Hi, we've got an order to chase. An integrator is setting up one grower's trellised orchard so that the fruit can be counted from the air, and they want a fruit-counting quadcopter of the 650 mm class from us. It hovers beside the trees and doesn't pick anything. They'd take 20 a year. The scanner has to look 10 degrees nose down on this site, and the next site may want another angle.

It carries their instruments. There's a laser scanner 103 mm across and 72 high, with one 1/4-20 thread between two 4 mm dowel holes 88.9 mm apart, and an inertial unit of 57 x 42 x 23 mm that must move with it; the pair weighs 0.65 kg. Then a forward-looking camera 30 mm square, a 100 x 79 mm computer board, and a 72 mm satellite receiver that needs to see the sky. Their field chargers take 22.2 V packs, and the charging rota assumes 670 W in hover for 0.21 hours, with a fifth of the charge left. Keep it under 6 kg ready to fly. It should turn on the spot inside a 1.2 m circle, and with the propellers off it has to stand on a van shelf 600 mm square and 650 mm high.

It flies in dry weather and lands on hard tracks, level at 0.5 m/s as a rule and now and then tipped forward or back at 1 m/s. There's stubble up to 150 mm that the instruments must stay clear of. Someone standing beside it must be able to cut all power by hand, and a broken arm or leg gets changed on site with hand tools. I'd like our own hardware, without their instruments, to land around 2,000 euros each. How it's made and who makes it is up to you.

**Design reasoning**

**Rotors, pack and the 0.21 hours**

The class fixes the motor diagonal at 650 mm, so the motors stand on a 460 mm square. I choose 15-inch propellers. They leave 80 mm between neighbouring tips and sweep a circle of 650 + 380 = 1,030 mm. On this square, 18-inch ones (457 mm) would almost touch. With the same 80 mm gap they'd need a 759 mm diagonal and sweep 1,216 mm, outside both the class and the circle. 13-inch ones fit easily, but the ideal hover power rises as 15/13, about 15%.

I start from a design mass of 4.5 kg: 44 N, or 11 N a rotor. Each rotor then asks for 0.25 N m at 4,500 rpm, and four of them take 4 x 0.25 x 471 rad/s = 471 W at the shafts. With losses and instruments I estimate 670 W from the pack. For 0.21 h that is 141 Wh. A six-cell 8 Ah pack holds 178 Wh, 142 Wh of it usable with a fifth left. A 7 Ah pack would give 124 Wh and fall short.

Full thrust is 25 N a rotor and, scaled from hover, needs 0.57 N m at 6,800 rpm. The bought 400 rpm/V motor gives 0.45 N m rated and 0.58 N m peak, so hover uses little over half its rating and full thrust is for bursts only. That is 2% under the peak on an estimate, so it must be measured on a thrust stand. The propeller screws straight on to the bell; there's no reducer, and the motor's own bearings carry the thrust.

**What goes above and what goes below**

The scanner must see trunks, fruit and ground. On top of the hub, the four rotor discs would lie between it and the lower fruit. I hang it under the nose and put the pack on a deck above the hub, where it can be shifted a few millimetres on a rubber pad to trim the balance. The computer hangs on its own deck 48 mm under the hub. A tray below that carries the 12 V converter, data radio, scanner interface and scanner.

The scanner hangs from a wedge milled from ABS. Another site's tilt is then another angle of one machined face, with the tray unchanged. Brass limiters carry the screws' preload past the plastic. The inertial unit is screwed to an aluminium band clamped round the scanner's lower cap, so it follows the scanner itself. If the wedge broke, the scanner could fall on someone below, so a 1.5 mm wire tether runs from this band to a screw under the tray.

**A hub that can take arms and legs**

The hub is two 1.5 mm plates, 26 mm apart, with the arms between them. Tied together, their bending stiffness goes with 2 x 1.5 x 13.75² = 567 mm³ for each mm of width, against 3³/12 = 2.25 for a single 3 mm plate. They only work together if they can't slide on each other, so eight sleeves over the leg screws, eight ties and eight arm clamps join them.

For the plates I weigh 2 mm carbon at about 3.1 kg/m² against 1.5 mm aluminium 7075 at 4.2. The price aim decides for aluminium: it is laser-cut in small lots without tooling, and nuts and standoffs can be pressed straight into it. The cost is weight. Adding up the pieces, I get nearer 5.1 kg than 4.5, an estimate until one is on the scales. The 6 kg limit allows it, but the flight time suffers.

The arms are bought carbon tubes, 20 mm with a 2 mm wall. Full thrust bends one by 25 N x 172 mm = 4.3 N m at the outer hub clamp, a nominal 9 MPa, so stiffness sets the wall. I estimate arm sway at 120 Hz, only 6% above the rotors' 113 Hz at full thrust; it must be measured, and the tube stiffened if they meet. A 1 mm wall has 58% of the stiffness. If the tube governs, that drops the sway to about 92 Hz, inside the rotors' working range. Folding arms would add a joint exactly where I need stiffness, and with the propellers off the fixed frame is about 520 mm square, so the shelf doesn't need them.

Each arm is held by two milled, slit clamps in the hub and two under the motor, with a spring pin in each that stops the tube from turning or sliding.

**Hard tracks and stubble**

I estimate a stiffness of 110 N/mm at each leg, still to be tested. Half of 5.1 kg arriving at 0.5 m/s gives 0.5 x √(110,000 x 2.55) = 265 N, and with its weight 290 N a leg. For a tipped landing I take 110 N on the end of one skid, also to be tested.

Four legs would put four tubes in the scanner's view; two legs with long skids put two. Each strut is a 20 x 1 mm carbon tube splayed 15 degrees, which sets the skids 470 mm apart. At the socket's mouth the level landing bends the strut by 290 N x 100 mm = 29 N m, or 107 MPa, with 5 MPa of compression on top. The 14 x 1 mm skid sees 110 N x 196 mm = 21.6 N m at the end of its tee, 174 MPa. Sockets and tees are milled aluminium.

**Current, leads and the way to make it dead**

Four motors at 25 A, a 5 A payload fuse and two 1 A fuses make 107 A at most, so the pack's plug is a 110 A type. It stands upright at the rear of the battery deck and is the hard disconnect. A four-layer heavy-copper board between the hub plates feeds the speed controllers. The autopilot takes its 5 V from a regulator on this board. If that were the only one, a single fault could bring the aircraft down, so a second regulator hangs under the battery deck, fed from the pack's socket ahead of the board through its own 1 A fuse. The pack's plug cuts both. I leave the motor outlets unfused, since losing one motor brings the aircraft down. The motor leads run inside the arms to plugs that fingers reach through windows in both plates. Signal leads pass the top plate in grommets, and P-clips hold the scanner's and inertial unit's cables on the tray.

**Building and mending it**

Arms and legs are made up on the bench. Posts, ties, board and speed controllers go on the bottom plate, then the arms, then the top plate with its sleeves and the receiver's printed pedestal. Legs and camera are screwed on from below. Autopilot, battery deck, computer and the loaded tray follow; pack and propellers come last. A leg comes off with four M4 screws. For an arm, I unplug the motor, slacken the clamps, punch the two hub pins inward and draw the tube out.

**Against the brief**

- Turning circle 1.2 m: met, 1,030 mm.
- Van shelf: met, about 520 mm square and 587 mm high to the receiver's top, with the pack strapped on.
- Mass under 6 kg: met at the 4.5 kg design mass and at the 5.1 kg estimate. I allow 0.3 kg for the main switch that is still to come; the resulting 5.4 kg would still pass, but must be checked on the scales.
- 670 W for 0.21 h: missed at 5.1 kg. I then expect 670 x (5.1/4.5)^1.5 = 808 W, or 36 A, and 142 Wh lasts 0.18 h. Even at 4.5 kg it isn't shown: 142 Wh against 141 rests on an estimated hover power, still to be measured. Shedding 0.6 kg has no cheap cure, as carbon plates save only 1.1 kg/m², and at 5.4 kg, with the main switch, hover takes about 808 x (5.4/5.1)^1.5 = 880 W. So I ask the buyer: can the charging rota take 880 W for 0.16 h?
- 22.2 V packs: met, six cells of 3.7 V.
- Instruments and 10 degree tilt: met, with seats drawn to the brief's sizes and the wedge's face at 10 degrees; a new tilt needs a new wedge.
- 150 mm stubble: met, with 170 mm under the inertial unit, the lowest point.
- Landings: not shown, and the loads are to be tested. The tubes' 112 and 174 MPa must be compared with their maker's strengths, pin holes and glued joints included, and at 5.4 kg, which gives about 300 N a leg. The legs have no damper, so harder landings go straight into the frame.
- Receiver's view of the sky: met. On a seat 63 mm above the hub, the receiver would lie 37 mm below the pack's top, close in front of it, and lose some sky aft. The pedestal seats it higher by those 37 mm plus its own 23 mm, so at 123 mm, with its underside level with the pack's top. The pedestal's sway must be tested.
- Power cut by hand: missed. The pack's plug cuts everything, but can be reached only once the radio has stopped the rotors, as the plug and the arming switch both lie between the propellers. Before release it needs a main switch that cuts the whole pack and is worked from outside the rotors, yet can't be tripped by a twig in flight and fits the 1.2 m circle and, stowed, the van shelf; it adds weight.
- Dry weather: met; the motors and the computer board are open, so it can't fly in rain.
- Arm and leg changed with hand tools: met by the layout; the time is to be tested.
- 2,000 euros: not costed. Prices for 20 sets a year must be added up before release. Laser-cut sheet, bought tubes and motors, and printed or milled brackets without tooling serve it.

Other weak spots remain. The pack can go only just under 5 mm forward before it meets the receiver's pedestal, so there is little room to trim the balance; the centre of mass must be worked out from the weighed pieces. I estimate up-and-down vibration of hub and payload at 77 to 86 Hz, within the rotors' range, so we balance every propeller, spares included, before it is fitted. That isn't enough: at 5.1 to 5.4 kg the rotors hover at 80 to 82 Hz, right on it, so the hub or the payload's posts must be stiffened until it lies clear. Each strut hides about 6 degrees of the scan, and the 8 mm safety strip from the scanner's gland to the inertial mount hides about 8 more, aft; the tether beside it hides about 1, and the inertial unit's lead about 3. The tether and the autopilot's change to its second 5 V supply are both untested. If either failed it could hurt someone below, so the tether must be proved by a drop test, and the change of supply by cutting each one in turn on the bench.

To the buyer: the model that follows doesn't yet have the main switch or the stiffer hub or posts. We won't release the aircraft to fly until these are built and tested, and the arms, the legs, the pedestal, the second 5 V supply and the tether have passed their tests.

design.py (build123d, millimetres) builds the pieces and their assembly, and ends with product, the parts list, where each made piece names the folder of its shop programs. Its other words: bodies: what moves as one, the first standing still; joins: how the copies of a body hold; joints: a tree, each at 0 in the pose drawn; cables: drawn only; order: each copy with the way it comes from, and how far; show: about six seconds of the product at work; yearly: how many are made in a year; spec: the ratings, loads, sizes and flows of such a product; drives: what moves each axis; tools: tool points with their payload; balances: it walks, flies, swims or balances. Part 1 of 3:

FILE: design.py
"""Orchard fruit-counting quadcopter of the 650 mm class. The nose points to -x."""

import math

from build123d import *


UP = (Align.CENTER, Align.CENTER, Align.MIN)
DOWN = (Align.CENTER, Align.CENTER, Align.MAX)
AHEAD = (Align.MIN, Align.CENTER, Align.CENTER)

# Stock and fasteners
PLATE = 1.5
TUBE_D, TUBE_EASE = 20, 0.3  # carbon fibre, ground to within 0.05, with its ends eased
ARM_WALL, LEG_WALL = 2, 1  # the arms sway at 120 Hz, above the rotors' 107 Hz at full thrust
BORE_PLAY = 0.1  # of a clamp's bore before it is drawn shut
M3, M3_CLEAR, M3_CORE = 3, 3.2, 2.5
M4, M4_CLEAR, M4_CORE = 4, 4.5, 3.3
CUT_CLEAR, PRINTED_CLEAR = 3.4, 3.4
KEY_HOLE_D = 6  # lets a straight driver through one hub plate to a screw in the other
PIN_D, PIN_L, PIN_CLEAR = 3, 6, 3.2  # ISO 8752; a punch drives it through to free a tube
CLINCH_D, STANDOFF_L = 4.2, 6  # M3 self-clinching nuts and standoffs
INSERT_D, INSERT_L = 4, 4
LIMITER_D, LIMITER_L, LIMITER_FLANGE = 4.5, 5, (8, 1)  # takes an M3 screw's preload past the plastic
WINDOW_R, LEAD_IN = 4, 0.5

# Legs
SKID_D, SKID_L = 14, 436
SKID_PLUG_HEAD, SKID_PLUG_L, SKID_PLUG_SQUEEZE = 4, 10, 0.25
LEG_SPLAY, LEG_Y = 15, 127  # the strut's axis meets the hub's underside at LEG_Y
STRUT_L = 400
TEE_L, TEE_D, TEE_FLANK, TEE_NECK_Z, TEE_SHOULDER = 44, 17, 10, 9, 13  # TEE_FLANK is an angle
TEE_SPIGOT_L, TEE_HOLLOW_D, TEE_HOLLOW_L, TEE_ROOT_R, GLUE_GAP = 30, 14, 31, 0.5, 0.1
TEE_SPIGOT_D, TEE_BORE = TUBE_D - 2 * (LEG_WALL + GLUE_GAP), SKID_D + 2 * GLUE_GAP
TEE_PIN_Z = TEE_SHOULDER + TEE_SPIGOT_L / 2
GLUE_PORT_D = 3  # through the sleeve only, so that it ends in the bond line
SOCKET_L, SOCKET_HEAD, SOCKET_D, SOCKET_BORE_L = 30, 9, 26, 26
SOCKET_W, SOCKET_SPAN, SOCKET_R, SOCKET_WAY_D = 52, 39, 7, 16
SOCKET_BOLTS, SOCKET_PIN_Z, EAR_X, EAR_T = (40, 24), 14, 14, 5
LUG_W, LUG_R, PINCH_Y, PINCH_Z = 14, 3.5, 15.5, 6
SLIT_W, SLIT_L = 1.5, 19
LEG_L = TEE_SHOULDER + STRUT_L + SOCKET_L - SOCKET_BORE_L
HUB_Z = TEE_D / 2 + LEG_L * math.cos(math.radians(LEG_SPLAY))  # the heights below count from the hub's underside

# Hub
HUB_GAP = 26
ARM_Z, TOP_Z = PLATE + HUB_GAP / 2, PLATE + HUB_GAP
ROOF_Z = TOP_Z + PLATE
HUB_OUTLINE = [(108, 70), (123, 96), (96, 123), (28, 147)]  # one rear quarter
HUB_NOSE = [(-108, 46), (-150, 20)]
END_WINDOW = [(96, 36), (72, 36), (49, 26)]  # one half; over the power board's plugs and screws
FORE_WINDOW, AFT_WINDOW = [(-61, 8), (-61, 28), (-72, 36), (-96, 36), (-96, 8)], [(84, 36), (72, 36), (61, 28)]  # one side of those in the bottom plate
LEG_WINDOW = [(14, 50), (26, 66), (26, 96)]  # one half
PLUG_WINDOW, PLUG_WINDOW_R = (23, 42), 97.5  # for a finger on each side of a motor's plug
ROOT_WINDOW = (19, 20)
TOP_WINDOW, BOTTOM_WINDOW = (38, 50), (80, 56)
SIGNAL_R, GROMMET_HOLE_D, GROMMET_BORE, GROMMET_FLANGE = 60, 14, 10, (18, 2)  # where the speed controllers' signal leads pass the top plate
LEG_TIES = (100, 226)  # they join the plates between legs and arms

# Arms
MOTOR_R = 325
ARMS = {"front left": (225, -1), "front right": (135, 1), "rear right": (45, -1), "rear left": (315, 1)}  # heading, sense of turning
CLAMP_W, CLAMP_T, CLAMP_PITCH, CLAMP_R = 34, 7, 27, 1
HUB_CLAMPS = (116, 149)
MOUNT_PITCH, MOUNT_L, MOUNT_W = 43, 52, 36
MOUNT_CLAMPS = (MOTOR_R - MOUNT_PITCH / 2, MOTOR_R + MOUNT_PITCH / 2)
ARM_START = 110
ARM_L = MOTOR_R + MOUNT_L / 2 - ARM_START
END_CAP_T, END_CAP_W = 3, 26
END_CAP_SPIGOT, END_CAP_PLAY, END_CAP_WAY, END_CAP_SLOT = 12, 0.3, 10, 3.5
MOUNT_HOLE_D, MOUNT_VENT_D = 10, 6

# Motor, bought complete and balanced: 35 x 15 stator, 12 slots, 14 poles
MOTOR_D, MOTOR_H = 42, 34
BASE_D, BASE_T, BASE_PCD, BASE_VENT_D, BASE_VENT_R, BASE_TUBE_D, BASE_H = 38, 6, 25, 8.5, 13, 12, 28
STATOR_D, STATOR_YOKE_D, STACK_Z, STACK_H, SLOTS = 35, 18, 10, 15, 12
TOOTH_W, SHOE_T, SLOT_GAP, COIL_W, COIL_END = 2.6, 1.2, 1.8, 5, 2.5
LEAD_Z, LEAD_W, LEAD_T, LEAD_END = 3.4, 8, 2.8, 21
RING_Z, RING_H, MAGNET_BORE, RING_SEAM = 7, 21, 35.7, 0.3
BELL_Z, BELL_RIM_H, BELL_SEAT_D, BELL_SEAT_H = 28.5, 2.5, 20, 0.5
BELL_WINDOWS, BELL_WINDOW_R, BELL_WINDOW_W, BELL_WINDOW_ARC = 6, 14.5, 5, 26
SHAFT_D, SHAFT_END, SHAFT_TOP, SHAFT_PLAY, COLLAR_D, CLIP_T = 4, -2.2, 40, 0.04, 7, 1

# Propeller, 15 x 5 inch with the 12 mm two-screw hub
PROP_PITCH, PROP_HUB_D, PROP_HUB_H, PROP_SCREWS = 127, 22, 5, 12
BLADE = [(8, 13, 3.6), (20, 16, 3.4), (34, 24, 3.2), (52, 33, 3), (76, 37, 2.8), (105, 34, 2.4), (135, 28, 1.9), (160, 22, 1.5), (178, 15, 1.1), (190, 6, 0.7)]  # radius, chord, thickness
BLADE_ROOT_R = 52
PROP_PLATE_D, PROP_PLATE_T = 20, 2

# Spacers
SLEEVE_D, SPACER_D, POST_D, SPACER_CHAMFER = 10, 8, 6, 0.4
TAPS = {M3: (M3_CORE, 0.5, 9), M4: (M4_CORE, 0.7, 11)}  # a spacer's ends: core, pitch, tapped length
SPACER_DRILL = HUB_GAP / 2  # the short ones are open from end to end, so that a key reaches a stud through them
FLATS, FLATS_L, FLATS_DOWN = {SLEEVE_D: 8, SPACER_D: 7, POST_D: 5}, 6, 12  # spanner size by diameter, their length, and how far from the top at most
TALL_SPACER, SHORT_SPACER, SCANNER_POST = 48, HUB_GAP, 37
TRAY_POST = TALL_SPACER + PLATE + SHORT_SPACER
BOARD_T, STUD_L = 1.6, 16
PAD = (36, 18, 2)

# Battery deck
DECK_POSTS = (132, 90)
DECK_Z = ROOF_Z + TALL_SPACER
DECK_OUTLINE = [(150, 24), (104, 30), (76, 53), (56, 53), (44, 40), (-44, 40), (-56, 53), (-78, 53)]
DECK_WINDOW, DECK_WINDOWS_X = (26, 34), (-54, 0)
PACK, PACK_X, PACK_R = (178, 50, 72), 11, 6
PACK_END, PACK_TAPER, PACK_SEAM = 26, 5, 0.6
GRIP = (164, 40, 1.5)
DECK_TOP = DECK_Z + PLATE
PACK_Z = DECK_TOP + GRIP[2]
PACK_LEAD_Z = PACK_Z + 60
STRAP_W, STRAP_T, STRAP_PITCH, STRAP_SLOT = 20, 1.5, 60, (23, 4)
INLET_X, INLET_SCREWS, INLET_L, INLET_PROUD, INLET_FLANGE, INLET_PLAY = 128, 36, 22, 3, (46, 17, 4), 1
QS8, QS8_PITCH, QS8_NOSE, QS8_PLUG_L = (25, 12.5), 12, (22.4, 9.9, 10), 16
XT60, XT60_PITCH, XT60_PIN, XT60_NOSE = (15.5, 8.2), 7.2, 2.5, (13.8, 6.5, 8)
XT30, XT30_PITCH, XT30_PIN, XT30_NOSE = (10.2, 5.2), 5, 1.6, (8.8, 3.8, 6)
MT60_R, MT60_LOBE, MT60_NOSE, MOTOR_PLUG_L = 3.8, 3.4, (2.5, 7), 14  # 14.4 across, so that it passes through an arm
PIN_PLAY, PIN_TAIL, PLUG_GRIP = 0.2, 1, 0.04
FEED_D, OUTLET_LEAD_D, MOTOR_LEAD_D = 6.5, 3, 2.6  # 8 AWG, and 16 AWG with a thick and a thin sheath

# Satellite receiver
PEDESTAL_X, PEDESTAL_D, PEDESTAL_WALL, PEDESTAL_FLOOR, PEDESTAL_BOLTS = -122, 48, 2.4, 6, (12, 36)
DISH_D, DISH_FLARE_Z, DISH_SEAT_Z, DISH_H = 80, 105, 123, 130  # the receiver's underside is level with the pack's top
FOOT_R, FLARE_R, DISH_R, RIM_R = 2, 8, 6, 3
DISH_LEDGE, DISH_BOSS_D, HEAD_POCKET_D = 3, 11.6, 6.6
PUCK_D, PUCK_H, PUCK_PCD = 72, 23, 60
PUCK_WINDOW, PUCK_WINDOW_Z, PUCK_WINDOW_ANGLE = (14, 3), 11, 228
PEDESTAL_WAY_D, PEDESTAL_WAY_Z = 12, 13

# Autopilot
CARRIER, CUBE = (94, 44, 13), (38, 38, 22)
CUBE_SCREWS, CUBE_GRIP = (26, 26), 7
RECEIVER, RECEIVER_Y = (40, 22, 9), 38
REGULATOR, REGULATOR_X = (36, 20, 9), 88  # the autopilot's second 5 V supply, under the battery deck

# Power board and speed controllers
PACK_VOLTS, MOTOR_AMPS = 22.2, 25
BOARD_ENDS, BOARD_W, BOARD_CORNER = (-96, 108), 50, 3  # with its screws out, it draws aft out of the closed hub
BOARD_SCREWS = [(-78, 0), (54, 0), (92, -19.5), (92, 19.5)]
BOARD_Z = STANDOFF_L
BOARD_TOP = BOARD_Z + BOARD_T
OUTLET_X, OUTLET_Y, OUTLET_BODY, OUTLET_PLUG_L = 84, 16, (-2, 8), 16  # they face inward, and their plugs lie under the end windows
OUTLET_LOOPS = [(-1, (35, 7), 38), (1, (39, 13.5), 41)]  # each lead's side, its first corner, and the radius of its second
PAYLOAD_X, PAYLOAD_Y, PAYLOAD_BODY, PAYLOAD_PLUG_L = -91, -16, 4, 11
FEED_X, FEED_PITCH, FEED_HOLE_D = 102, 14, 4.4
SIGNAL_SOCKET_X, SIGNAL_SOCKET_Y, SIGNAL_SOCKET = -91, 9, (10.8, 4.3, 4.5)
ESC, ESC_R, ESC_Z, ESC_SOCKET_L, ESC_LEAD_PITCH = (36, 18, 10), 68, PLATE + PAD[2], 12, 5

# Computer deck and payload tray
STACK_POSTS, TRAY_POSTS = (92, 132), (180, 100)
SHELF_Z, TRAY_Z = -TALL_SPACER - PLATE, -TRAY_POST - PLATE
SHELF_OUTLINE, SHELF_WINDOW = [(54, 74), (36, 74), (22, 52)], (78, 66)
TRAY_OUTLINE = [(190, 26), (108, 30), (98, 58), (54, 74), (36, 74), (24, 62), (-24, 62), (-36, 74), (-54, 74), (-98, 58)]
TRAY_WINDOWS = [(5, 0, 66, 46), (0, 42, 56, 22), (0, -42, 56, 22), (60, 43, 44, 26), (60, -43, 44, 26), (69, 0, 44, 30), (143, 0, 40, 28)]  # x, y, length, width
COMPUTER, COMPUTER_X, COMPUTER_HOLES = (79, 100), -3, (58, 86)
COMPUTER_Z = SHELF_Z + STANDOFF_L
COOLER, COOLER_X, COOLER_SCREWS = (44, 62, 25), -8, (32, 58)
CONVERTER, CONVERTER_X = (40, 46, 14), -70
RADIO, RADIO_X, RADIO_HOLES, AERIAL_D, AERIAL_L, AERIAL_PITCH = (80, 56, 30), 72, (40, 44), 9, 90, 36
INTERFACE, INTERFACE_X, INTERFACE_HOLES = (86, 54, 22), 143, (50, 38)

# Scanner, inertial unit and camera
WEDGE, WEDGE_X, WEDGE_R, WEDGE_H, WEDGE_POSTS = (94, 76), -63, 14, 23.5, (44, 64)
WEDGE_FLOOR, WEDGE_GRIP, FLANGE_PLAY = 2.5, 7.8, 0.5
WEDGE_POCKETS, POCKET_R = [(0, 23, 32, 25), (32, -5, 25, 40)], 5  # x, y, length, width, each with a twin opposite
SCANNER_LIMITER_D, SCANNER_LIMITER_BORE, SCANNER_FLANGE = 9, 6.6, (15, 1.6)
DOWEL_HOLE_D, DOWEL_DEPTH = 4.1, 6
WEDGE_Z = TRAY_Z - SCANNER_POST
SCANNER_TILT, SCANNER_D, SCANNER_BASE, SCANNER_WINDOW, SCANNER_CAP = 10, 103, 19, 38, 15
SCANNER_SCREW_D, DOWEL_D, DOWEL_L, DOWEL_PITCH, DOWEL_ANGLE = 6.35, 4, 10, 88.9, 28  # 1/4-20 UNC tripod thread between two dowels
SCANNER_SCREW_L, SCANNER_THREAD_L = 15.9, 7.1
GLAND_D, GLAND_END = 11, 66
SCANNER_CABLE_D, LEAD_D = 6, 3.5
P_CLIP_W, P_CLIP_T, P_CLIP_GAP, P_CLIP_REACH = 10, 1.2, 0.2, 8  # reach: from the cable's side to the screw
P_CLIP_LEGS = 2 * P_CLIP_T + P_CLIP_GAP
IMU, IMU_X = (57, 42, 23), -18
IMU_HOLES, IMU_THREAD_L, SUNK_HEAD_D = (44, 30), 7, 6.72  # ISO 10642
CUP_BORE, CUP_WALL, CUP_GRIP, CUP_FLOOR, CUP_R = SCANNER_D + BORE_PLAY, 1.5, 8, 3, 2
CUP_WINDOWS = [(IMU_X, 32, 20), (29, 34, 28)]  # x, length, width
CUP_SWELL, CUP_SWELL_Y, CUP_LUG_END, CUP_PINCH_Y, CUP_SLIT = 42, 13, 65, 59.5, 2.5  # a circle of radius CUP_SWELL thickens the band at its lugs
CUP_BOSS_X, CUP_SCREW_Z = 59, (CUP_GRIP - CUP_FLOOR) / 2
STAY_W, STAY_EYE_D, STAY_FOOT, STAY_PITCH, STAY_PLAY = 8, 19, (18, 11), 9, 0.2
STAY_L = SCANNER_BASE / 2 + SCANNER_WINDOW + SCANNER_CAP - CUP_SCREW_Z
TETHER_D, TETHER_EYE, TETHER_BARREL = 1.5, (7, 1), (3, 5, 12)  # eye: diameter, thickness; barrel: diameter, start and end from the screw
TETHER_Z = (TETHER_EYE[1] + TETHER_BARREL[0]) / 2
CAMERA, CAMERA_Z, CAMERA_HOLES, LENS_D, LENS_L = (16, 30), -38, 22, 16, 19
LENS_THREAD_D, LENS_THREAD_L = 12, 6  # M12 x 0.5 lens mount
BRACKET_X, BRACKET_T, BRACKET_W, BRACKET_H, BRACKET_FOOT = -138, 5, 30, 58, (-11, 23)
BRACKET_WEB, BRACKET_WAY_D = 2.4, 16
BRACKET_SCREWS = [(14, -9.5), (14, 9.5)]  # behind the camera, where a driver reaches them from below

# Plugs: width, thickness and length of the nose, then of the grip
PLUGS = {"USB plug": ((8.4, 2.6, 6.5), (12, 6, 16)), "Ethernet plug": ((11.7, 8, 12), (13, 11, 14)),
         "Power plug": ((5.5, 5.5, 9), (10, 10, 18)), "Signal plug": ((8.6, 3, 4), (9.6, 4, 3))}
AFT, FORE, LEFT, RIGHT, TOP, UNDER = (1, 0, 0), (-1, 0, 0), (0, -1, 0), (0, 1, 0), (0, 0, 1), (0, 0, -1)
PORTS = {  # unit, plug, place on the unit, the way it faces
    "autopilot supply": ("Autopilot carrier", "Signal plug", (-CARRIER[0] / 2, SIGNAL_SOCKET_Y, 7), FORE),
    "autopilot CAN": ("Autopilot carrier", "Signal plug", (-CARRIER[0] / 2, -6, 7), FORE),
    "autopilot serial": ("Autopilot carrier", "Signal plug", (CARRIER[0] / 2, -14, 7), AFT),
    "autopilot backup": ("Autopilot carrier", "Signal plug", (CARRIER[0] / 2, 4, 7), AFT),
    "autopilot radio": ("Autopilot carrier", "Signal plug", (33, 8, CARRIER[2]), TOP),
    "front left": ("Autopilot carrier", "Signal plug", (-36, -CARRIER[1] / 2, 7), LEFT),
    "front right": ("Autopilot carrier", "Signal plug", (-36, CARRIER[1] / 2, 7), RIGHT),
    "rear right": ("Autopilot carrier", "Signal plug", (36, CARRIER[1] / 2, 7), RIGHT),
    "rear left": ("Autopilot carrier", "Signal plug", (36, -CARRIER[1] / 2, 7), LEFT),
    "receiver": ("Control receiver", "Signal plug", (12, 0, RECEIVER[2]), TOP),
    "board signal": ("Signal socket", "Signal plug", (0, 0, SIGNAL_SOCKET[2]), TOP),
    "computer supply": ("Computer", "Power plug", (COMPUTER[0] / 2, -31, 9), AFT),
    "computer serial": ("Computer", "Signal plug", (COMPUTER[0] / 2, -18, 13), AFT),
    "computer inertial": ("Computer", "USB plug", (COMPUTER[0] / 2, -4, 9), AFT),
    "computer scanner": ("Computer", "Ethernet plug", (COMPUTER[0] / 2, 12, 10), AFT),
    "computer radio": ("Computer", "USB plug", (COMPUTER[0] / 2, 29, 9), AFT),
    "computer camera": ("Computer", "USB plug", (-COMPUTER[0] / 2, 0, CAMERA_Z - COMPUTER_Z), FORE),
    "camera": ("Camera", "USB plug", (0, 0, 0), AFT),
    "inertial": ("Inertial unit", "USB plug", (IMU[0] / 2, -14, -IMU[2] / 2), AFT),
    "radio supply": ("Data radio", "Power plug", (-17, -14, -RADIO[2]), UNDER),
    "radio data": ("Data radio", "USB plug", (0, 14, -RADIO[2]), UNDER),
    "interface supply": ("Scanner interface", "Power plug", (-11, -10, INTERFACE[2]), TOP),
    "interface data": ("Scanner interface", "Ethernet plug", (22, 12, INTERFACE[2] - 4), (-1, 0, 1)),
}


def corners(length, width, x=0):
    return [(x + i * length / 2, j * width / 2) for i in (-1, 1) for j in (-1, 1)]


def polar(r, angle, across=0):
    c, s = math.cos(math.radians(angle)), math.sin(math.radians(angle))
    return (r * c - across * s, r * s + across * c)


def both_sides(half):
    return half + [(x, -y) for x, y in reversed(half)]


def four_quarters(quarter):
    return both_sides(quarter + [(-x, y) for x, y in reversed(quarter)])


def port_plane(name):
    _, _, at, way = PORTS[name]
    return Plane(at, x_dir=(0, 1, 0) if way[0] else (1, 0, 0), z_dir=way)


def sockets(unit):
    """The room that its plugs take in a unit."""
    return [port_plane(name).location * make_plug(port[1], PLUG_GRIP) for name, port in PORTS.items() if port[0] == unit]


HEADINGS = [heading for heading, _ in ARMS.values()]
HUB_BOLTS = [polar(r, heading, side * CLAMP_PITCH / 2) for heading in HEADINGS for r in HUB_CLAMPS for side in (-1, 1)]
HUB_PINS = [polar(r, heading) for heading in HEADINGS for r in HUB_CLAMPS]
GROMMETS = [polar(SIGNAL_R, heading) for heading in HEADINGS]
HUB_TIES = corners(*STACK_POSTS) + corners(*LEG_TIES)
LEG_BOLTS = [(x, side * LEG_Y + y) for side in (-1, 1) for x, y in corners(*SOCKET_BOLTS)]
MOTOR_SCREWS = [polar(BASE_PCD / 2, 45 + 90 * k) for k in range(4)]
BASE_VENTS = [polar(BASE_VENT_R, 90 * k) for k in range(4)]
PROP_HOLES = [(0, side * PROP_SCREWS / 2) for side in (-1, 1)]
PUCK_SCREWS = [polar(PUCK_PCD / 2, 60 + 120 * k) for k in range(3)]
DOWELS = [polar(side * DOWEL_PITCH / 2, DOWEL_ANGLE) for side in (-1, 1)]
COMPUTER_SCREWS, RADIO_SCREWS = corners(*COMPUTER_HOLES, COMPUTER_X), corners(*RADIO_HOLES, RADIO_X)
PEDESTAL_SCREWS, BRACKET_NUTS = corners(*PEDESTAL_BOLTS, PEDESTAL_X), [(BRACKET_X + x, y) for x, y in BRACKET_SCREWS]
IMU_PINS = [(side * IMU_HOLES[0] / 2, 0) for side in (-1, 1)]
BOARD_OUTLINE = both_sides([(BOARD_ENDS[1], BOARD_W / 2 - BOARD_CORNER), (BOARD_ENDS[1] - BOARD_CORNER, BOARD_W / 2),
                            (BOARD_ENDS[0] + BOARD_CORNER, BOARD_W / 2), (BOARD_ENDS[0], BOARD_W / 2 - BOARD_CORNER)])
QUARTERS = [[math.copysign(1, value) for value in polar(1, heading)] for heading in HEADINGS]  # the signs of x and y along each arm
SCANNER_SEAT = Pos(0, 0, -WEDGE_H) * Rot(0, -SCANNER_TILT, 0)
SOCKET_SEAT = Pos(0, 0, SOCKET_L) * Rot(-LEG_SPLAY, 0, 0)


# ---------------------------------------------------------------- plates

def hub_sketch():
    """The outline, windows and screw holes that both hub plates share."""
    with BuildSketch() as hub:
        Polygon(*both_sides(HUB_OUTLINE + [(-x, y) for x, y in reversed(HUB_OUTLINE)] + HUB_NOSE), align=None)
        with PolarLocations(0, 2):
            Polygon(*LEG_WINDOW, *[(-x, y) for x, y in reversed(LEG_WINDOW)], align=None, mode=Mode.SUBTRACT)
        with PolarLocations(PLUG_WINDOW_R, 4, 45):
            Rectangle(*PLUG_WINDOW, mode=Mode.SUBTRACT)
        with PolarLocations(sum(HUB_CLAMPS) / 2, 4, 45):
            Rectangle(*ROOT_WINDOW, mode=Mode.SUBTRACT)
        fillet(hub.vertices(), WINDOW_R)
        with Locations(*HUB_BOLTS, *HUB_TIES):
            Circle(CUT_CLEAR / 2, mode=Mode.SUBTRACT)
        with Locations(*LEG_BOLTS):
            Circle(M4_CLEAR / 2, mode=Mode.SUBTRACT)
    return hub.sketch


def make_bottom_plate():
    outline = hub_sketch()
    with BuildPart() as plate:
        extrude(outline, PLATE, dir=TOP)
        with BuildSketch() as windows:
            Rectangle(*BOTTOM_WINDOW)
            Polygon(*FORE_WINDOW, align=None)
            Polygon(*[(x, -y) for x, y in reversed(FORE_WINDOW)], align=None)
            Polygon(*both_sides(AFT_WINDOW), align=None)
            fillet(windows.vertices(), WINDOW_R)
        extrude(amount=PLATE, mode=Mode.SUBTRACT)
        for d, places in ((CUT_CLEAR, corners(*TRAY_POSTS)), (PIN_CLEAR, HUB_PINS), (CLINCH_D, BOARD_SCREWS + BRACKET_NUTS), (KEY_HOLE_D, corners(*DECK_POSTS) + PEDESTAL_SCREWS)):
            with Locations(*places):
                Hole(d / 2)
    return plate.part


def make_top_plate():
    outline = hub_sketch()
    with BuildPart() as plate:
        extrude(outline, PLATE, dir=TOP)
        with BuildSketch() as windows:
            Rectangle(*TOP_WINDOW)
            with PolarLocations(0, 2):
                Polygon(*both_sides(END_WINDOW), align=None)
            fillet(windows.vertices(), WINDOW_R)
        extrude(amount=PLATE, mode=Mode.SUBTRACT)
        for d, places in ((CUT_CLEAR, corners(*DECK_POSTS) + PEDESTAL_SCREWS), (KEY_HOLE_D, corners(*TRAY_POSTS)), (GROMMET_HOLE_D, GROMMETS)):
            with Locations(*places):
                Hole(d / 2)
    return plate.part


def make_motor_plate():
    """The same piece lies over and under the clamps; the lower one takes their pins."""
    with BuildPart() as plate:
        with BuildSketch() as outline:
            Rectangle(MOUNT_L, MOUNT_W)
            Circle(MOTOR_D / 2)
            fillet(outline.vertices(), WINDOW_R - 1)
        extrude(amount=PLATE)
        Hole(MOUNT_HOLE_D / 2)
        with Locations(*corners(MOUNT_PITCH, CLAMP_PITCH), *MOTOR_SCREWS):
            Hole(CUT_CLEAR / 2)
        with GridLocations(MOUNT_PITCH, 0, 2, 1):
            Hole(PIN_CLEAR / 2)
        with Locations(*BASE_VENTS):
            Hole(MOUNT_VENT_D / 2)
    return plate.part


def make_battery_deck():
    with BuildPart() as deck:
        with BuildSketch() as outline:
            Polygon(*both_sides(DECK_OUTLINE), align=None)
            with Locations(*[(x, 0) for x in DECK_WINDOWS_X]):
                Rectangle(*DECK_WINDOW, mode=Mode.SUBTRACT)
            fillet(outline.vertices(), WINDOW_R)
            with Locations(*corners(STRAP_PITCH, PACK[1] + 2)):
                SlotOverall(STRAP_SLOT[0] + 2, STRAP_SLOT[1], mode=Mode.SUBTRACT)
            with Locations((INLET_X, 0)):
                RectangleRounded(QS8[1] + INLET_PLAY, QS8[0] + INLET_PLAY, INLET_PLAY, mode=Mode.SUBTRACT)
        extrude(amount=PLATE, dir=TOP)
        with Locations(*corners(*DECK_POSTS), (INLET_X, INLET_SCREWS / 2), (INLET_X, -INLET_SCREWS / 2)):
            Hole(CUT_CLEAR / 2)
    return deck.part


def make_computer_deck():
    with BuildPart() as deck:
        with BuildSketch() as outline:
            Polygon(*four_quarters(SHELF_OUTLINE), align=None)
            Rectangle(*SHELF_WINDOW, mode=Mode.SUBTRACT)
            fillet(outline.vertices(), WINDOW_R)
        extrude(amount=PLATE, dir=TOP)
        with Locations(*corners(*STACK_POSTS)):
            Hole(CUT_CLEAR / 2)
        with Locations(*COMPUTER_SCREWS):
            Hole(CLINCH_D / 2)
    return deck.part


def make_payload_tray():
    with BuildPart() as tray:
        with BuildSketch() as outline:
            Polygon(*both_sides(TRAY_OUTLINE), align=None)
            for x, y, length, width in TRAY_WINDOWS:
                with Locations((x, y)):
                    Rectangle(length, width, mode=Mode.SUBTRACT)
            fillet(outline.vertices(), WINDOW_R)
        extrude(amount=PLATE, dir=TOP)
        with Locations(*corners(*STACK_POSTS), *corners(*TRAY_POSTS), *corners(*WEDGE_POSTS, WEDGE_X), *RADIO_SCREWS, *corners(*INTERFACE_HOLES, INTERFACE_X)):
            Hole(CUT_CLEAR / 2)
    return tray.part


def make_inertial_stay():
    """Its eye slips over the scanner's cable and on to the gland: it clocks the inertial mount, and holds it up if its clamp lets go."""
    with BuildPart() as stay:
        with BuildSketch() as outline:
            Circle(STAY_EYE_D / 2)
            Rectangle(STAY_W, STAY_L, align=(Align.CENTER, Align.MAX))
            with Locations((0, -STAY_L)):
                Rectangle(*STAY_FOOT)
            fillet(outline.vertices().filter_by_position(Axis.Y, -2 * STAY_L, -1), CUP_R)
            Circle((GLAND_D + STAY_PLAY) / 2, mode=Mode.SUBTRACT)
            Rectangle(STAY_EYE_D, SCANNER_CABLE_D + STAY_PLAY, align=(Align.MIN, Align.CENTER), mode=Mode.SUBTRACT)
            fillet(outline.vertices().filter_by_position(Axis.X, 1, STAY_EYE_D).filter_by_position(Axis.Y, -GLAND_D / 2, GLAND_D / 2), LEAD_IN)
        extrude(amount=PLATE, dir=TOP)
        with Locations((-STAY_PITCH / 2, -STAY_L), (STAY_PITCH / 2, -STAY_L)):
            Hole(CUT_CLEAR / 2)
    return stay.part


def make_battery_pad():
    with BuildPart() as pad:
        with BuildSketch():
            RectangleRounded(GRIP[0], GRIP[1], WINDOW_R)
        extrude(amount=GRIP[2])
    return pad.part


def make_foam_pad():
    with BuildPart() as pad:
        with BuildSketch():
            RectangleRounded(PAD[0], PAD[1], 2)
        extrude(amount=PAD[2])
    return pad.part


# ---------------------------------------------------------------- arms and legs

def tube(d, wall, length, pins):
    """Each pin's hole goes through one wall, at its place along the tube and its angle round it."""
    with BuildPart() as part:
        with BuildSketch():
            Circle(d / 2)
            Circle(d / 2 - wall, mode=Mode.SUBTRACT)
        extrude(amount=length)
        chamfer(part.edges().filter_by(GeomType.CIRCLE), TUBE_EASE)
        with Locations(*[Plane((0, 0, z), z_dir=(*polar(1, angle), 0)) for z, angle in pins]):
            Cylinder(PIN_D / 2, d, align=UP, mode=Mode.SUBTRACT)
    return part.part


def make_arm_tube():
    return tube(TUBE_D, ARM_WALL, ARM_L, [(r - ARM_START, -90) for r in HUB_CLAMPS + MOUNT_CLAMPS])


def make_leg_strut():
    return tube(TUBE_D, LEG_WALL, STRUT_L, [(TEE_PIN_Z - TEE_SHOULDER, -90), (STRUT_L - SOCKET_BORE_L + SOCKET_PIN_Z, 0)])


def make_skid_tube():
    return tube(SKID_D, LEG_WALL, SKID_L, [(SKID_L / 2, 180)])


def make_arm_clamp():
    """The tube runs along z, and y is up. Its upper half is tapped: long screws from below hold it to the lower plate and draw the slit shut, short ones
    hold the upper plate. The pin below clocks and stops the tube, and its outer end finds the lower plate."""
    with BuildPart() as clamp:
        with BuildSketch():
            RectangleRounded(CLAMP_W, HUB_GAP, CLAMP_R)
            Circle((TUBE_D + BORE_PLAY) / 2, mode=Mode.SUBTRACT)
        extrude(amount=CLAMP_T / 2, both=True)
        chamfer(clamp.edges().filter_by(GeomType.CIRCLE).group_by(SortBy.RADIUS)[-1], LEAD_IN)
        Box(CLAMP_W, SLIT_W, CLAMP_T, align=AHEAD, mode=Mode.SUBTRACT)
        with Locations(Plane.XZ):
            Cylinder(PIN_D / 2, HUB_GAP, align=UP, mode=Mode.SUBTRACT)
            with GridLocations(CLAMP_PITCH, 0, 2, 1):
                Cylinder(M3_CLEAR / 2, HUB_GAP, align=UP, mode=Mode.SUBTRACT)
                Cylinder(M3 / 2, HUB_GAP, align=DOWN, mode=Mode.SUBTRACT)  # tapped M3
    return clamp.part


def make_arm_end_cap():
    """Keeps the motor's leads off the tube's edge; they are laid in through its slot once their plug is through the arm."""
    with BuildPart() as cap:
        with BuildSketch():
            RectangleRounded(END_CAP_W, END_CAP_W, WINDOW_R)
        extrude(amount=END_CAP_T)
        Cylinder((TUBE_D - END_CAP_PLAY) / 2 - ARM_WALL, END_CAP_T + END_CAP_SPIGOT, align=UP)
        chamfer(cap.edges().sort_by(Axis.Z)[-1], 0.6)
        Hole(END_CAP_WAY / 2)
        chamfer(cap.edges().filter_by(GeomType.CIRCLE).group_by(Axis.Z)[0].sort_by(SortBy.RADIUS)[-1], 1)
        Box(END_CAP_W, END_CAP_SLOT, END_CAP_T + END_CAP_SPIGOT, align=(Align.MAX, Align.CENTER, Align.MIN), mode=Mode.SUBTRACT)
    return cap.part


def make_leg_socket():
    """A slit collar along z with two pinch lugs; its head is faced at the leg's splay, and its ears take the screws from below."""
    bore = TUBE_D + BORE_PLAY
    with BuildPart() as socket:
        with BuildSketch() as collar:
            Circle(SOCKET_D / 2)
            Rectangle(LUG_W, SOCKET_SPAN)
            fillet(collar.vertices().filter_by_position(Axis.Y, -SOCKET_D / 2, SOCKET_D / 2), LUG_R + 1)
        extrude(amount=SOCKET_L - SOCKET_HEAD)
        with BuildSketch(Plane.XY.offset(SOCKET_L - SOCKET_HEAD)):
            RectangleRounded(SOCKET_W, SOCKET_SPAN, SOCKET_R)
        extrude(amount=2 * SOCKET_HEAD)
        split(bisect_by=Plane(SOCKET_SEAT), keep=Keep.BOTTOM)
        Cylinder(bore / 2, SOCKET_BORE_L, align=UP, mode=Mode.SUBTRACT)
        Cone(bore / 2 + LEAD_IN, bore / 2, LEAD_IN, align=UP, mode=Mode.SUBTRACT)
        Hole(SOCKET_WAY_D / 2)
        Box(SLIT_W, 2 * SOCKET_SPAN, SLIT_L, align=UP, mode=Mode.SUBTRACT)
        with Locations(SOCKET_SEAT):
            with Locations(*[(side * (EAR_X + SOCKET_W / 2), 0, -EAR_T) for side in (-1, 1)]):
                Box(SOCKET_W, 2 * SOCKET_SPAN, SOCKET_L, align=DOWN, mode=Mode.SUBTRACT)
            with Locations(*corners(*SOCKET_BOLTS)):
                Cylinder(M4_CLEAR / 2, EAR_T, align=DOWN, mode=Mode.SUBTRACT)
        with Locations(*[Location((0, side * PINCH_Y, PINCH_Z), (0, 90, 0)) for side in (-1, 1)]):
            Cylinder(M3_CLEAR / 2, LUG_W / 2, align=UP, mode=Mode.SUBTRACT)
            Cylinder(M3 / 2, LUG_W / 2, align=DOWN, mode=Mode.SUBTRACT)  # tapped M3
        with Locations(Location((0, 0, SOCKET_PIN_Z), (0, 90, 0))):
            Cylinder(PIN_D / 2, SOCKET_D, align=UP, mode=Mode.SUBTRACT)
    return socket.part


def make_skid_tee():
    """The skid passes through its closed sleeve (along x) and the strut stands on its hollow spigot (along z). The skid goes in dry and is pinned;
    epoxy is injected at the port opposite the pin until it shows all round at both ends. Spigot and strut are coated with epoxy, twisted together and pinned while wet."""
    side, low = polar(TEE_D / 2, -TEE_FLANK)
    wide, top = side + (TEE_NECK_Z - low) * math.tan(math.radians(TEE_FLANK)), TEE_SHOULDER + TEE_SPIGOT_L
    with BuildPart() as tee:
        with BuildSketch(Plane.XZ) as stem:
            Polygon((0, TEE_NECK_Z), (TUBE_D / 2, TEE_NECK_Z), (TUBE_D / 2, TEE_SHOULDER), (TEE_SPIGOT_D / 2, TEE_SHOULDER), (TEE_SPIGOT_D / 2, top - LEAD_IN), (TEE_SPIGOT_D / 2 - LEAD_IN, top),
                    (TEE_HOLLOW_D / 2, top), (TEE_HOLLOW_D / 2, top - TEE_HOLLOW_L), (0, top - TEE_HOLLOW_L), align=None)
            fillet(stem.vertices().sort_by_distance((TEE_SPIGOT_D / 2, TEE_SHOULDER))[0], TEE_ROOT_R)
        revolve(axis=Axis.Z)
        with BuildSketch(Plane.YZ):
            Polygon((-side, low), (side, low), (wide, TEE_NECK_Z), (-wide, TEE_NECK_Z), align=None)
        extrude(amount=TUBE_D / 2, both=True)
        with Locations(Plane.YZ):
            Cylinder(TEE_D / 2, TEE_L)
            Hole(TEE_BORE / 2)
        for end in (0, -1):
            chamfer(tee.edges().group_by(Axis.X)[end].sort_by(SortBy.RADIUS)[0], LEAD_IN)
        with Locations(Plane.XZ):
            with Locations((0, 0), (0, TEE_PIN_Z)):
                Cylinder(PIN_D / 2, TUBE_D, align=UP, mode=Mode.SUBTRACT)
            Cylinder(GLUE_PORT_D / 2, TUBE_D, align=DOWN, mode=Mode.SUBTRACT)
    return tee.part


def make_skid_plug():
    with BuildPart() as plug:
        Cylinder(TEE_D / 2, SKID_PLUG_HEAD, align=UP)
        fillet(plug.edges().sort_by(Axis.Z)[-1], SKID_PLUG_HEAD * 0.75)
        Cylinder(SKID_D / 2 - LEG_WALL + SKID_PLUG_SQUEEZE, SKID_PLUG_L, align=DOWN)
        chamfer(plug.edges().sort_by(Axis.Z)[0], 0.8)
    return plug.part


# ---------------------------------------------------------------- spacers

def flats_top(length):
    return max(length - FLATS_DOWN, (length + FLATS_L) / 2)


def spacer(d, length, thread=M3):
    """Round, tapped at both ends, with two flats for a spanner."""
    core, _, tapped_l = TAPS[thread]
    with BuildPart() as part:
        Cylinder(d / 2, length, align=UP)
        chamfer(part.edges().filter_by(GeomType.CIRCLE), SPACER_CHAMFER)
        with Locations(Location((0, 0, length)), Rot(180, 0, 0)):
            Cylinder(thread / 2, tapped_l, align=DOWN, mode=Mode.SUBTRACT)
            Cylinder(core / 2, SPACER_DRILL, align=DOWN, mode=Mode.SUBTRACT)
        with Locations(*[(0, side * (FLATS[d] + d) / 2, flats_top(length)) for side in (-1, 1)]):
            Box(d, d, FLATS_L, align=DOWN, mode=Mode.SUBTRACT)
    return part.part


def make_tall_spacer():
    return spacer(SPACER_D, TALL_SPACER)


def make_short_spacer():
    return spacer(SPACER_D, SHORT_SPACER)


def make_tray_post():
    return spacer(POST_D, TRAY_POST)


def make_scanner_post():
    return spacer(POST_D, SCANNER_POST)


def make_hub_sleeve():
    return spacer(SLEEVE_D, HUB_GAP, M4)


# ---------------------------------------------------------------- motor: z = 0 is its mounting face

def make_motor_base():
    """One solid with its stator core and bearings."""
    with BuildPart() as base:
        Cylinder(BASE_D / 2, BASE_T, align=UP)
        chamfer(base.edges().filter_by(GeomType.CIRCLE), 0.5)
        Cylinder(BASE_TUBE_D / 2, BASE_H, align=UP)
        with BuildSketch(Plane.XY.offset(STACK_Z)):
            Circle(STATOR_D / 2)
            Circle(STATOR_D / 2 - SHOE_T, mode=Mode.SUBTRACT)
            with PolarLocations(STATOR_D / 2, SLOTS, 180 / SLOTS):
                Rectangle(4 * SHOE_T, SLOT_GAP, mode=Mode.SUBTRACT)
            with PolarLocations(0, SLOTS):
                Rectangle(STATOR_D / 2 - SHOE_T / 2, TOOTH_W, align=(Align.MIN, Align.CENTER))
            Circle(STATOR_YOKE_D / 2)
        extrude(amount=STACK_H)
        Hole(SHAFT_D / 2 + SHAFT_PLAY)
        with BuildSketch():
            with Locations(*BASE_VENTS):
                Circle(BASE_VENT_D / 2)
            with Locations(BASE_VENTS[0]):
                Rectangle(BASE_D / 2, BASE_VENT_D, align=(Align.MIN, Align.CENTER))  # the leads' notch
            with Locations(*MOTOR_SCREWS):
                Circle(M3 / 2)  # tapped M3
        extrude(amount=BASE_T, mode=Mode.SUBTRACT)
    return base.part


def make_stator_winding():
    """Twelve coils, the ring of wire that links them, and the sleeved start of the three leads."""
    inner, outer = STATOR_YOKE_D / 2 + 1, STATOR_D / 2 - SHOE_T - 0.4
    with BuildPart() as coil:
        with BuildSketch(Plane.YZ.offset(inner)):
            with Locations((0, STACK_Z + STACK_H / 2)):
                SlotOverall(STACK_H + 2 * COIL_END, COIL_W, rotation=90)
                Rectangle(TOOTH_W, STACK_H, mode=Mode.SUBTRACT)
        extrude(amount=outer - inner)
    with BuildPart() as winding:
        with PolarLocations(0, SLOTS):
            add(coil.part)
        with BuildSketch(Plane.XY.offset(STACK_Z - COIL_END - 0.5)):
            Circle(BASE_VENT_R + 1.5)
            Circle(BASE_VENT_R - 1.5, mode=Mode.SUBTRACT)
        extrude(amount=1.5)
        with BuildSketch(Plane.XZ):
            with Locations((BASE_VENT_R - LEAD_T / 2, LEAD_Z - LEAD_T / 2)):
                Rectangle(LEAD_END - BASE_VENT_R + LEAD_T / 2, LEAD_T, align=Align.MIN)
                Rectangle(LEAD_T, STACK_Z - COIL_END - LEAD_Z + LEAD_T / 2, align=Align.MIN)
        extrude(amount=LEAD_W / 2 - 0.1, both=True)
    return winding.part


def make_motor_bell():
    """One solid with its steel ring, magnets, shaft and clip."""
    rim, shaft, collar = RING_Z + RING_H, SHAFT_D / 2, COLLAR_D / 2
    with BuildPart() as bell:
        with BuildSketch(Plane.XZ):
            Polygon((0, SHAFT_END), (shaft, SHAFT_END), (shaft, -CLIP_T), (collar, -CLIP_T), (collar, -SHAFT_PLAY), (shaft, -SHAFT_PLAY),
                    (shaft, BASE_H + SHAFT_PLAY), (collar, BASE_H + SHAFT_PLAY), (collar, BELL_Z), (MAGNET_BORE / 2, BELL_Z), (MAGNET_BORE / 2, RING_Z), (MOTOR_D / 2, RING_Z),
                    (MOTOR_D / 2, rim - RING_SEAM), (MOTOR_D / 2 - RING_SEAM, rim), (MOTOR_D / 2, rim + RING_SEAM), (MOTOR_D / 2, rim + BELL_RIM_H),
                    (BELL_SEAT_D / 2, MOTOR_H - BELL_SEAT_H), (BELL_SEAT_D / 2, MOTOR_H), (shaft, MOTOR_H), (shaft, SHAFT_TOP - LEAD_IN), (shaft - LEAD_IN, SHAFT_TOP), (0, SHAFT_TOP), align=None)
        revolve(axis=Axis.Z)
        with BuildSketch(Plane.XY.offset(BELL_Z)):
            with Locations(*PROP_HOLES):
                Circle(M3 / 2)  # tapped M3
            with PolarLocations(0, BELL_WINDOWS):
                SlotArc(Edge.make_circle(BELL_WINDOW_R, start_angle=-BELL_WINDOW_ARC / 2, end_angle=BELL_WINDOW_ARC / 2), BELL_WINDOW_W)
        extrude(amount=MOTOR_H - BELL_Z, mode=Mode.SUBTRACT)
    return bell.part


def propeller(sense):
    """Two blades along x; sense 1 lifts when it turns anticlockwise, seen from above."""
    with BuildPart() as blade:
        for r, chord, thick in BLADE:
            twist = math.atan(PROP_PITCH / (2 * math.pi * max(r, BLADE_ROOT_R))) * min(1, (r - BLADE[0][0]) / (BLADE_ROOT_R - BLADE[0][0]))
            with BuildSketch(Plane((r, 0, PROP_HUB_H / 2), x_dir=(0, math.cos(twist), sense * math.sin(twist)), z_dir=(1, 0, 0))):
                with BuildLine():
                    nose, tail = (sense * chord * 0.42, 0), (-sense * chord * 0.58, -thick * 0.2)
                    Spline(nose, (sense * chord * 0.3, thick * 0.45), (0, thick * 0.6), (-sense * chord * 0.3, thick * 0.32), tail)
                    Spline(tail, (-sense * chord * 0.3, -thick * 0.25), (0, -thick * 0.38), (sense * chord * 0.3, -thick * 0.36), nose)
                make_face()
        loft()
    with BuildPart() as prop:
        Cylinder(PROP_HUB_D / 2, PROP_HUB_H, align=UP)
        with PolarLocations(0, 2):
            add(blade.part)
        Hole(SHAFT_D / 2 + 0.025)
        with Locations(*PROP_HOLES):
            Hole(M3_CLEAR / 2)
    return prop.part


def make_propeller_ccw():
    return propeller(1)


def make_propeller_cw():
    return propeller(-1)


def make_propeller_plate():
    with BuildPart() as plate:
        Cylinder(PROP_PLATE_D / 2, PROP_PLATE_T, align=UP)
        Hole(SHAFT_D / 2 + 0.1)
        with Locations(*PROP_HOLES):
            Hole(M3_CLEAR / 2)
    return plate.part


# ---------------------------------------------------------------- brackets

def make_receiver_pedestal():
    stem, dish, inner, ledge = PEDESTAL_D / 2, DISH_D / 2, PEDESTAL_D / 2 - PEDESTAL_WALL, PUCK_D / 2 - DISH_LEDGE
    with BuildPart() as hollow:
        with BuildSketch(Plane.XZ):
            Polygon((0, PEDESTAL_FLOOR), (inner, PEDESTAL_FLOOR), (inner, DISH_FLARE_Z + 1), (ledge, DISH_SEAT_Z - 7), (ledge, DISH_SEAT_Z), (0, DISH_SEAT_Z), align=None)
        revolve(axis=Axis.Z)
        with Locations(*PUCK_SCREWS):
            Hole(DISH_BOSS_D / 2, 2 * DISH_H)
    blends = {(stem, 0): FOOT_R, (stem, DISH_FLARE_Z): FLARE_R, (dish, DISH_SEAT_Z - 4): DISH_R, (dish, DISH_H): RIM_R}
    with BuildPart() as pedestal:
        with BuildSketch(Plane.XZ) as profile:
            Polygon((0, 0), *blends, (PUCK_D / 2 + 0.3, DISH_H), (PUCK_D / 2 + 0.3, DISH_SEAT_Z), (0, DISH_SEAT_Z), align=None)
            for corner, r in blends.items():
                fillet(profile.vertices().sort_by_distance(corner)[0], r)
        revolve(axis=Axis.Z)
        add(hollow.part, mode=Mode.SUBTRACT)
        with Locations(*corners(*PEDESTAL_BOLTS)):
            Cylinder(INSERT_D / 2, PEDESTAL_FLOOR, align=UP, mode=Mode.SUBTRACT)
        with Locations(*[(x, y, DISH_SEAT_Z) for x, y in PUCK_SCREWS]):
            Cylinder(PRINTED_CLEAR / 2, 3, align=DOWN, mode=Mode.SUBTRACT)
        with BuildSketch(Plane.XY.offset(DISH_SEAT_Z - 3)):
            with PolarLocations((PUCK_PCD + DISH_D + 4) / 4, 3, 60):
                SlotCenterToCenter((DISH_D + 4 - PUCK_PCD) / 2, HEAD_POCKET_D)  # pockets for the screws' heads
        extrude(amount=DISH_FLARE_Z - DISH_SEAT_Z, mode=Mode.SUBTRACT)
        with Locations(Location((0, 0, PEDESTAL_WAY_Z), (0, 90, 0))):
            Cylinder(PEDESTAL_WAY_D / 2, PEDESTAL_D, align=UP, mode=Mode.SUBTRACT)
    return pedestal.part


def make_scanner_wedge():
    """Hangs from z = 0; its slanted underside tips the scanner nose down."""
    with BuildPart() as wedge:
        with BuildSketch():
            RectangleRounded(*WEDGE, WEDGE_R)
        extrude(amount=-2 * WEDGE_H)
        split(bisect_by=Plane(SCANNER_SEAT), keep=Keep.TOP)
        with BuildSketch(Plane.XY.offset(-WEDGE_FLOOR)):
            for x, y, length, width in WEDGE_POCKETS:
                with Locations((x, y), (-x, -y)):
                    RectangleRounded(length, width, POCKET_R)
        extrude(amount=-2 * WEDGE_H, mode=Mode.SUBTRACT)
        with Locations(*[(x, y, -LIMITER_L) for x, y in corners(*WEDGE_POSTS)]):
            Hole(LIMITER_D / 2)
            Cylinder((LIMITER_FLANGE[0] + FLANGE_PLAY) / 2, 2 * WEDGE_H, align=DOWN, mode=Mode.SUBTRACT)
        with Locations(SCANNER_SEAT):
            Hole(SCANNER_LIMITER_D / 2)
            with Locations((0, 0, WEDGE_GRIP)):
                Cylinder((SCANNER_FLANGE[0] + FLANGE_PLAY) / 2, WEDGE_H, align=UP, mode=Mode.SUBTRACT)
            with Locations(*DOWELS):
                Cylinder(DOWEL_HOLE_D / 2, DOWEL_DEPTH, align=UP, mode=Mode.SUBTRACT)
    return wedge.part


def inertial_mount_outline():
    rim = CUP_BORE / 2 + CUP_WALL
    with BuildSketch() as outline:
        Circle(rim)
        with Locations((0, CUP_SWELL_Y)):
            Circle(CUP_SWELL)
        Rectangle(LUG_W, CUP_LUG_END, align=(Align.CENTER, Align.MIN))
        Rectangle(CUP_BOSS_X, STAY_FOOT[0], align=(Align.MIN, Align.CENTER))
        fillet(outline.vertices().filter_by_position(Axis.X, -LUG_W, CUP_BOSS_X).filter_by(lambda corner: math.hypot(corner.X, corner.Y) > rim + 1), CUP_R)
        fillet(outline.vertices().filter_by_position(Axis.X, CUP_BORE / 2, rim), CUP_R)
    return outline.sketch


def inertial_mount_windows():
    """They leave a bridge for the unit, and the band free to close."""
    with BuildSketch() as windows:
        Circle(CUP_BORE / 2)
        Rectangle(CUP_BORE, IMU[1], mode=Mode.SUBTRACT)
        for x, length, width in CUP_WINDOWS:
            with Locations((x, 0)):
                Rectangle(length, width)
        fillet(windows.vertices(), WINDOW_R)
    return windows.sketch


def make_inertial_mount():
    """A slit band that clamps the scanner's cap, whose face lies on z = 0; the inertial unit is screwed and pinned under its floor."""
    bore, outline, windows = CUP_BORE / 2, inertial_mount_outline(), inertial_mount_windows()
    with BuildPart() as mount:
        extrude(outline, CUP_GRIP, dir=TOP)
        extrude(outline, CUP_FLOOR, dir=UNDER)
        Cylinder(bore, CUP_GRIP, align=UP, mode=Mode.SUBTRACT)
        with Locations((0, 0, CUP_GRIP)):
            Cone(bore, bore + LEAD_IN, LEAD_IN, align=DOWN, mode=Mode.SUBTRACT)
        extrude(windows, CUP_FLOOR, dir=UNDER, mode=Mode.SUBTRACT)
        with Locations((0, bore - CUP_SLIT, 0)):
            Box(CUP_SLIT, CUP_LUG_END, 2 * CUP_GRIP, align=(Align.CENTER, Align.MIN, Align.CENTER), mode=Mode.SUBTRACT)
        with Locations(*corners(*IMU_HOLES, IMU_X)):
            CounterSinkHole(M3_CLEAR / 2, SUNK_HEAD_D / 2, counter_sink_angle=90)
        with Locations(*[(IMU_X + x, y) for x, y in IMU_PINS]):
            Hole(PIN_D / 2)
        with Locations(Location((0, CUP_PINCH_Y, CUP_SCREW_Z), (0, 90, 0))):
            Cylinder(M3_CLEAR / 2, LUG_W / 2, align=UP, mode=Mode.SUBTRACT)
            Cylinder(M3 / 2, LUG_W / 2, align=DOWN, mode=Mode.SUBTRACT)  # tapped M3
        with Locations(*[Location((CUP_BOSS_X, side * STAY_PITCH / 2, CUP_SCREW_Z), (0, 90, 0)) for side in (-1, 1)]):
            Cylinder(M3 / 2, CUP_BOSS_X - bore + 1, align=DOWN, mode=Mode.SUBTRACT)  # tapped M3
    return mount.part


def make_camera_bracket():
    """Hangs from z = 0; the camera's back lies on x = 0."""
    front, back = BRACKET_FOOT
    with BuildPart() as bracket:
        with BuildSketch():
            with Locations(((front + back) / 2, 0)):
                RectangleRounded(back - front, BRACKET_W, WINDOW_R)
        extrude(amount=-LIMITER_L)
        with BuildSketch(Plane.YZ) as upright:
            Rectangle(BRACKET_W, BRACKET_H, align=(Align.CENTER, Align.MAX))
            fillet(upright.vertices().group_by(Axis.Y)[0], WINDOW_R)
            with Locations((0, CAMERA_Z)):
                Circle(BRACKET_WAY_D / 2, mode=Mode.SUBTRACT)
                with GridLocations(CAMERA_HOLES, CAMERA_HOLES, 2, 2):
                    Circle(PRINTED_CLEAR / 2, mode=Mode.SUBTRACT)
        extrude(amount=BRACKET_T)
        with BuildSketch(Plane.XZ):
            Polygon((front + 2, -LIMITER_L), (0, -20), (BRACKET_T, -22), (back - 6, -LIMITER_L), align=None)
        extrude(amount=BRACKET_WEB, both=True)
        with Locations(*BRACKET_SCREWS):
            Hole(LIMITER_D / 2)
    return bracket.part


# ---------------------------------------------------------------- electrics

def case(size, r, edge, align=UP):
    """A unit's case with rounded corners and eased edges."""
    with BuildPart() as part:
        Box(*size, align=align)
        fillet(part.edges().filter_by(Axis.Z), r)
        fillet(part.edges().group_by(Axis.Z)[-1 if align == UP else 0], edge)
    return part.part


def keyed(width, thick, less=0):
    """The section of an XT connector: the two corners beside its minus contact are cut off, so that it mates one way only."""
    with BuildSketch(Plane.YZ) as section:
        Rectangle(width - less, thick - less)
        chamfer(section.vertices().group_by(Axis.X)[0], thick / 4)
    return section.sketch


def lobed(r):
    """The section of an MT60 connector, round its three contacts: the upper lobe is cut flat, so that it mates one way only."""
    with BuildSketch(Plane.YZ) as section:
        RegularPolygon(MT60_R, 3, rotation=90)
        offset(amount=r)
        with Locations((0, MT60_R + 0.7 * r)):
            Rectangle(2 * r, r, align=(Align.CENTER, Align.MIN), mode=Mode.SUBTRACT)
    return section.sketch

def make_power_board():
    with BuildPart() as board:
        with BuildSketch():
            Polygon(*BOARD_OUTLINE, align=None)
        extrude(amount=BOARD_T)
        with Locations(*BOARD_SCREWS):
            Hole(M3_CLEAR / 2)
        for d, places, pitch in ((FEED_HOLE_D, [(FEED_X, 0)], FEED_PITCH), (XT60_PIN + PIN_PLAY, corners(2 * OUTLET_X, 2 * OUTLET_Y), XT60_PITCH), (XT30_PIN + PIN_PLAY, [(PAYLOAD_X, PAYLOAD_Y)], XT30_PITCH)):
            with Locations(*places):
                with GridLocations(0, pitch, 1, 2):
                    Hole(d / 2)
    return board.part


def make_outlet_socket():
    """XT60PW-F: its pins stand at x = 0 and it mates along x; its two mounting tabs are left off."""
    (back, front), body, nose = OUTLET_BODY, keyed(*XT60), keyed(*XT60_NOSE[:2])
    with BuildPart() as socket:
        extrude(body, -back, dir=FORE)
        extrude(body, front, dir=AFT)
        extrude(nose, front + XT60_NOSE[2], dir=AFT)
        with GridLocations(0, XT60_PITCH, 1, 2):
            Cylinder(XT60_PIN / 2, XT60[1] / 2 + BOARD_T + PIN_TAIL, align=DOWN)
    return socket.part


def shroud(size, nose, length):
    """A plug that goes over its socket's nose; its mouth is at x = 0."""
    body, room = keyed(*size), keyed(*nose[:2], PLUG_GRIP)
    with BuildPart() as plug:
        extrude(body, length, dir=AFT)
        extrude(room, nose[2], dir=AFT, mode=Mode.SUBTRACT)
    return plug.part


def make_outlet_plug():
    return shroud(XT60, XT60_NOSE, OUTLET_PLUG_L)


def make_payload_plug():
    return shroud(XT30, XT30_NOSE, PAYLOAD_PLUG_L)


def make_payload_socket():
    """XT30UPB-F: it stands on the board at x = 0 and mates along x."""
    body, nose = keyed(*XT30), keyed(*XT30_NOSE[:2])
    with BuildPart() as socket:
        extrude(body, PAYLOAD_BODY, dir=AFT)
        extrude(nose, PAYLOAD_BODY + XT30_NOSE[2], dir=AFT)
        with BuildSketch(Plane.YZ):
            with GridLocations(XT30_PITCH, 0, 2, 1):
                Circle(XT30_PIN / 2)
        extrude(amount=-BOARD_T - PIN_TAIL)
    return socket.part


def make_battery_plug():
    body, nose = keyed(*QS8), keyed(*QS8_NOSE[:2])
    with BuildPart() as plug:
        extrude(body, QS8_PLUG_L, dir=AFT)
        extrude(nose, QS8_NOSE[2], dir=FORE)
    return plug.part


def make_battery_inlet():
    """QS8: its mouth is at x = 0; its flange lies under the deck, so that it comes out with the power board."""
    body, nose = keyed(*QS8), keyed(*QS8_NOSE[:2], PLUG_GRIP)
    with BuildPart() as inlet:
        with BuildSketch(Plane.YZ.offset(-INLET_PROUD - PLATE)):
            SlotOverall(*INLET_FLANGE[:2])
            with GridLocations(INLET_SCREWS, 0, 2, 1):
                Circle(M3 / 2, mode=Mode.SUBTRACT)  # brass inserts, M3
        extrude(amount=-INLET_FLANGE[2])
        extrude(body, INLET_L, dir=FORE)
        extrude(nose, QS8_NOSE[2], dir=FORE, mode=Mode.SUBTRACT)
    return inlet.part


def make_plug(kind, less=0):
    """The nose points to -z."""
    (wide, high, deep), grip = PLUGS[kind]
    nose = (wide - less, high - less, deep)
    with BuildPart() as plug:
        for (width, thick, length), way in ((nose, -1), (grip, 1)):
            with BuildSketch():
                Circle(width / 2) if width == thick else RectangleRounded(width, thick, thick / 5)
            extrude(amount=way * length)
    return plug.part


def make_signal_socket():
    rooms = sockets("Signal socket")
    with BuildPart() as socket:
        Box(*SIGNAL_SOCKET, align=UP)
        add(rooms, mode=Mode.SUBTRACT)
    return socket.part


def make_motor_plug():
    """MT60, three ways: it mates toward -x."""
    body, nose = lobed(MT60_LOBE), lobed(MT60_NOSE[0])
    with BuildPart() as plug:
        extrude(body, MOTOR_PLUG_L, dir=AFT)
        extrude(nose, MT60_NOSE[1], dir=FORE)
    return plug.part


def make_speed_controller():
    """The motor's socket stands on its outer end, in line with the arm."""
    body, room = (Pos(ESC[0] / 2, 0, ARM_Z - ESC_Z) * lobed(r) for r in (MT60_LOBE, MT60_NOSE[0] - PLUG_GRIP / 2))
    with BuildPart() as esc:
        Box(*ESC, align=UP)
        fillet(esc.edges().filter_by(Axis.X), 2)
        extrude(body, ESC_SOCKET_L, dir=FORE)
        extrude(room, MT60_NOSE[1], dir=FORE, mode=Mode.SUBTRACT)
    return esc.part


def make_battery():
    """Six pouch cells in a shrink sleeve; their tabs are joined under the taped rear end, which narrows."""
    length, width, height = PACK
    seam = Plane((length / 2 - PACK_END, 0, height / 2), x_dir=RIGHT, z_dir=AFT)
    with BuildPart() as pack:
        with BuildSketch(seam):
            RectangleRounded(width, height, PACK_R)
        extrude(amount=PACK_END - length)
        fillet(pack.edges().group_by(Axis.X)[0], PACK_R - 1)
        with BuildSketch(seam):
            RectangleRounded(width - 2 * PACK_SEAM, height - 2 * PACK_SEAM, PACK_R)
        extrude(amount=PACK_END, taper=PACK_TAPER)
        fillet(pack.edges().group_by(Axis.X)[-1], 2)
    return pack.part


def make_balance_plug():
    """JST-XH, seven ways, on its short flat lead, which is taped up the pack's end face at x = 0."""
    with BuildPart() as plug:
        Box(1.5, 15, 24, align=(Align.MIN, Align.CENTER, Align.MAX))
        Box(10, 15, 1.5, align=AHEAD)
        with Locations((10, 0, 0)):
            Box(9, 19, 5, align=AHEAD)
    return plug.part
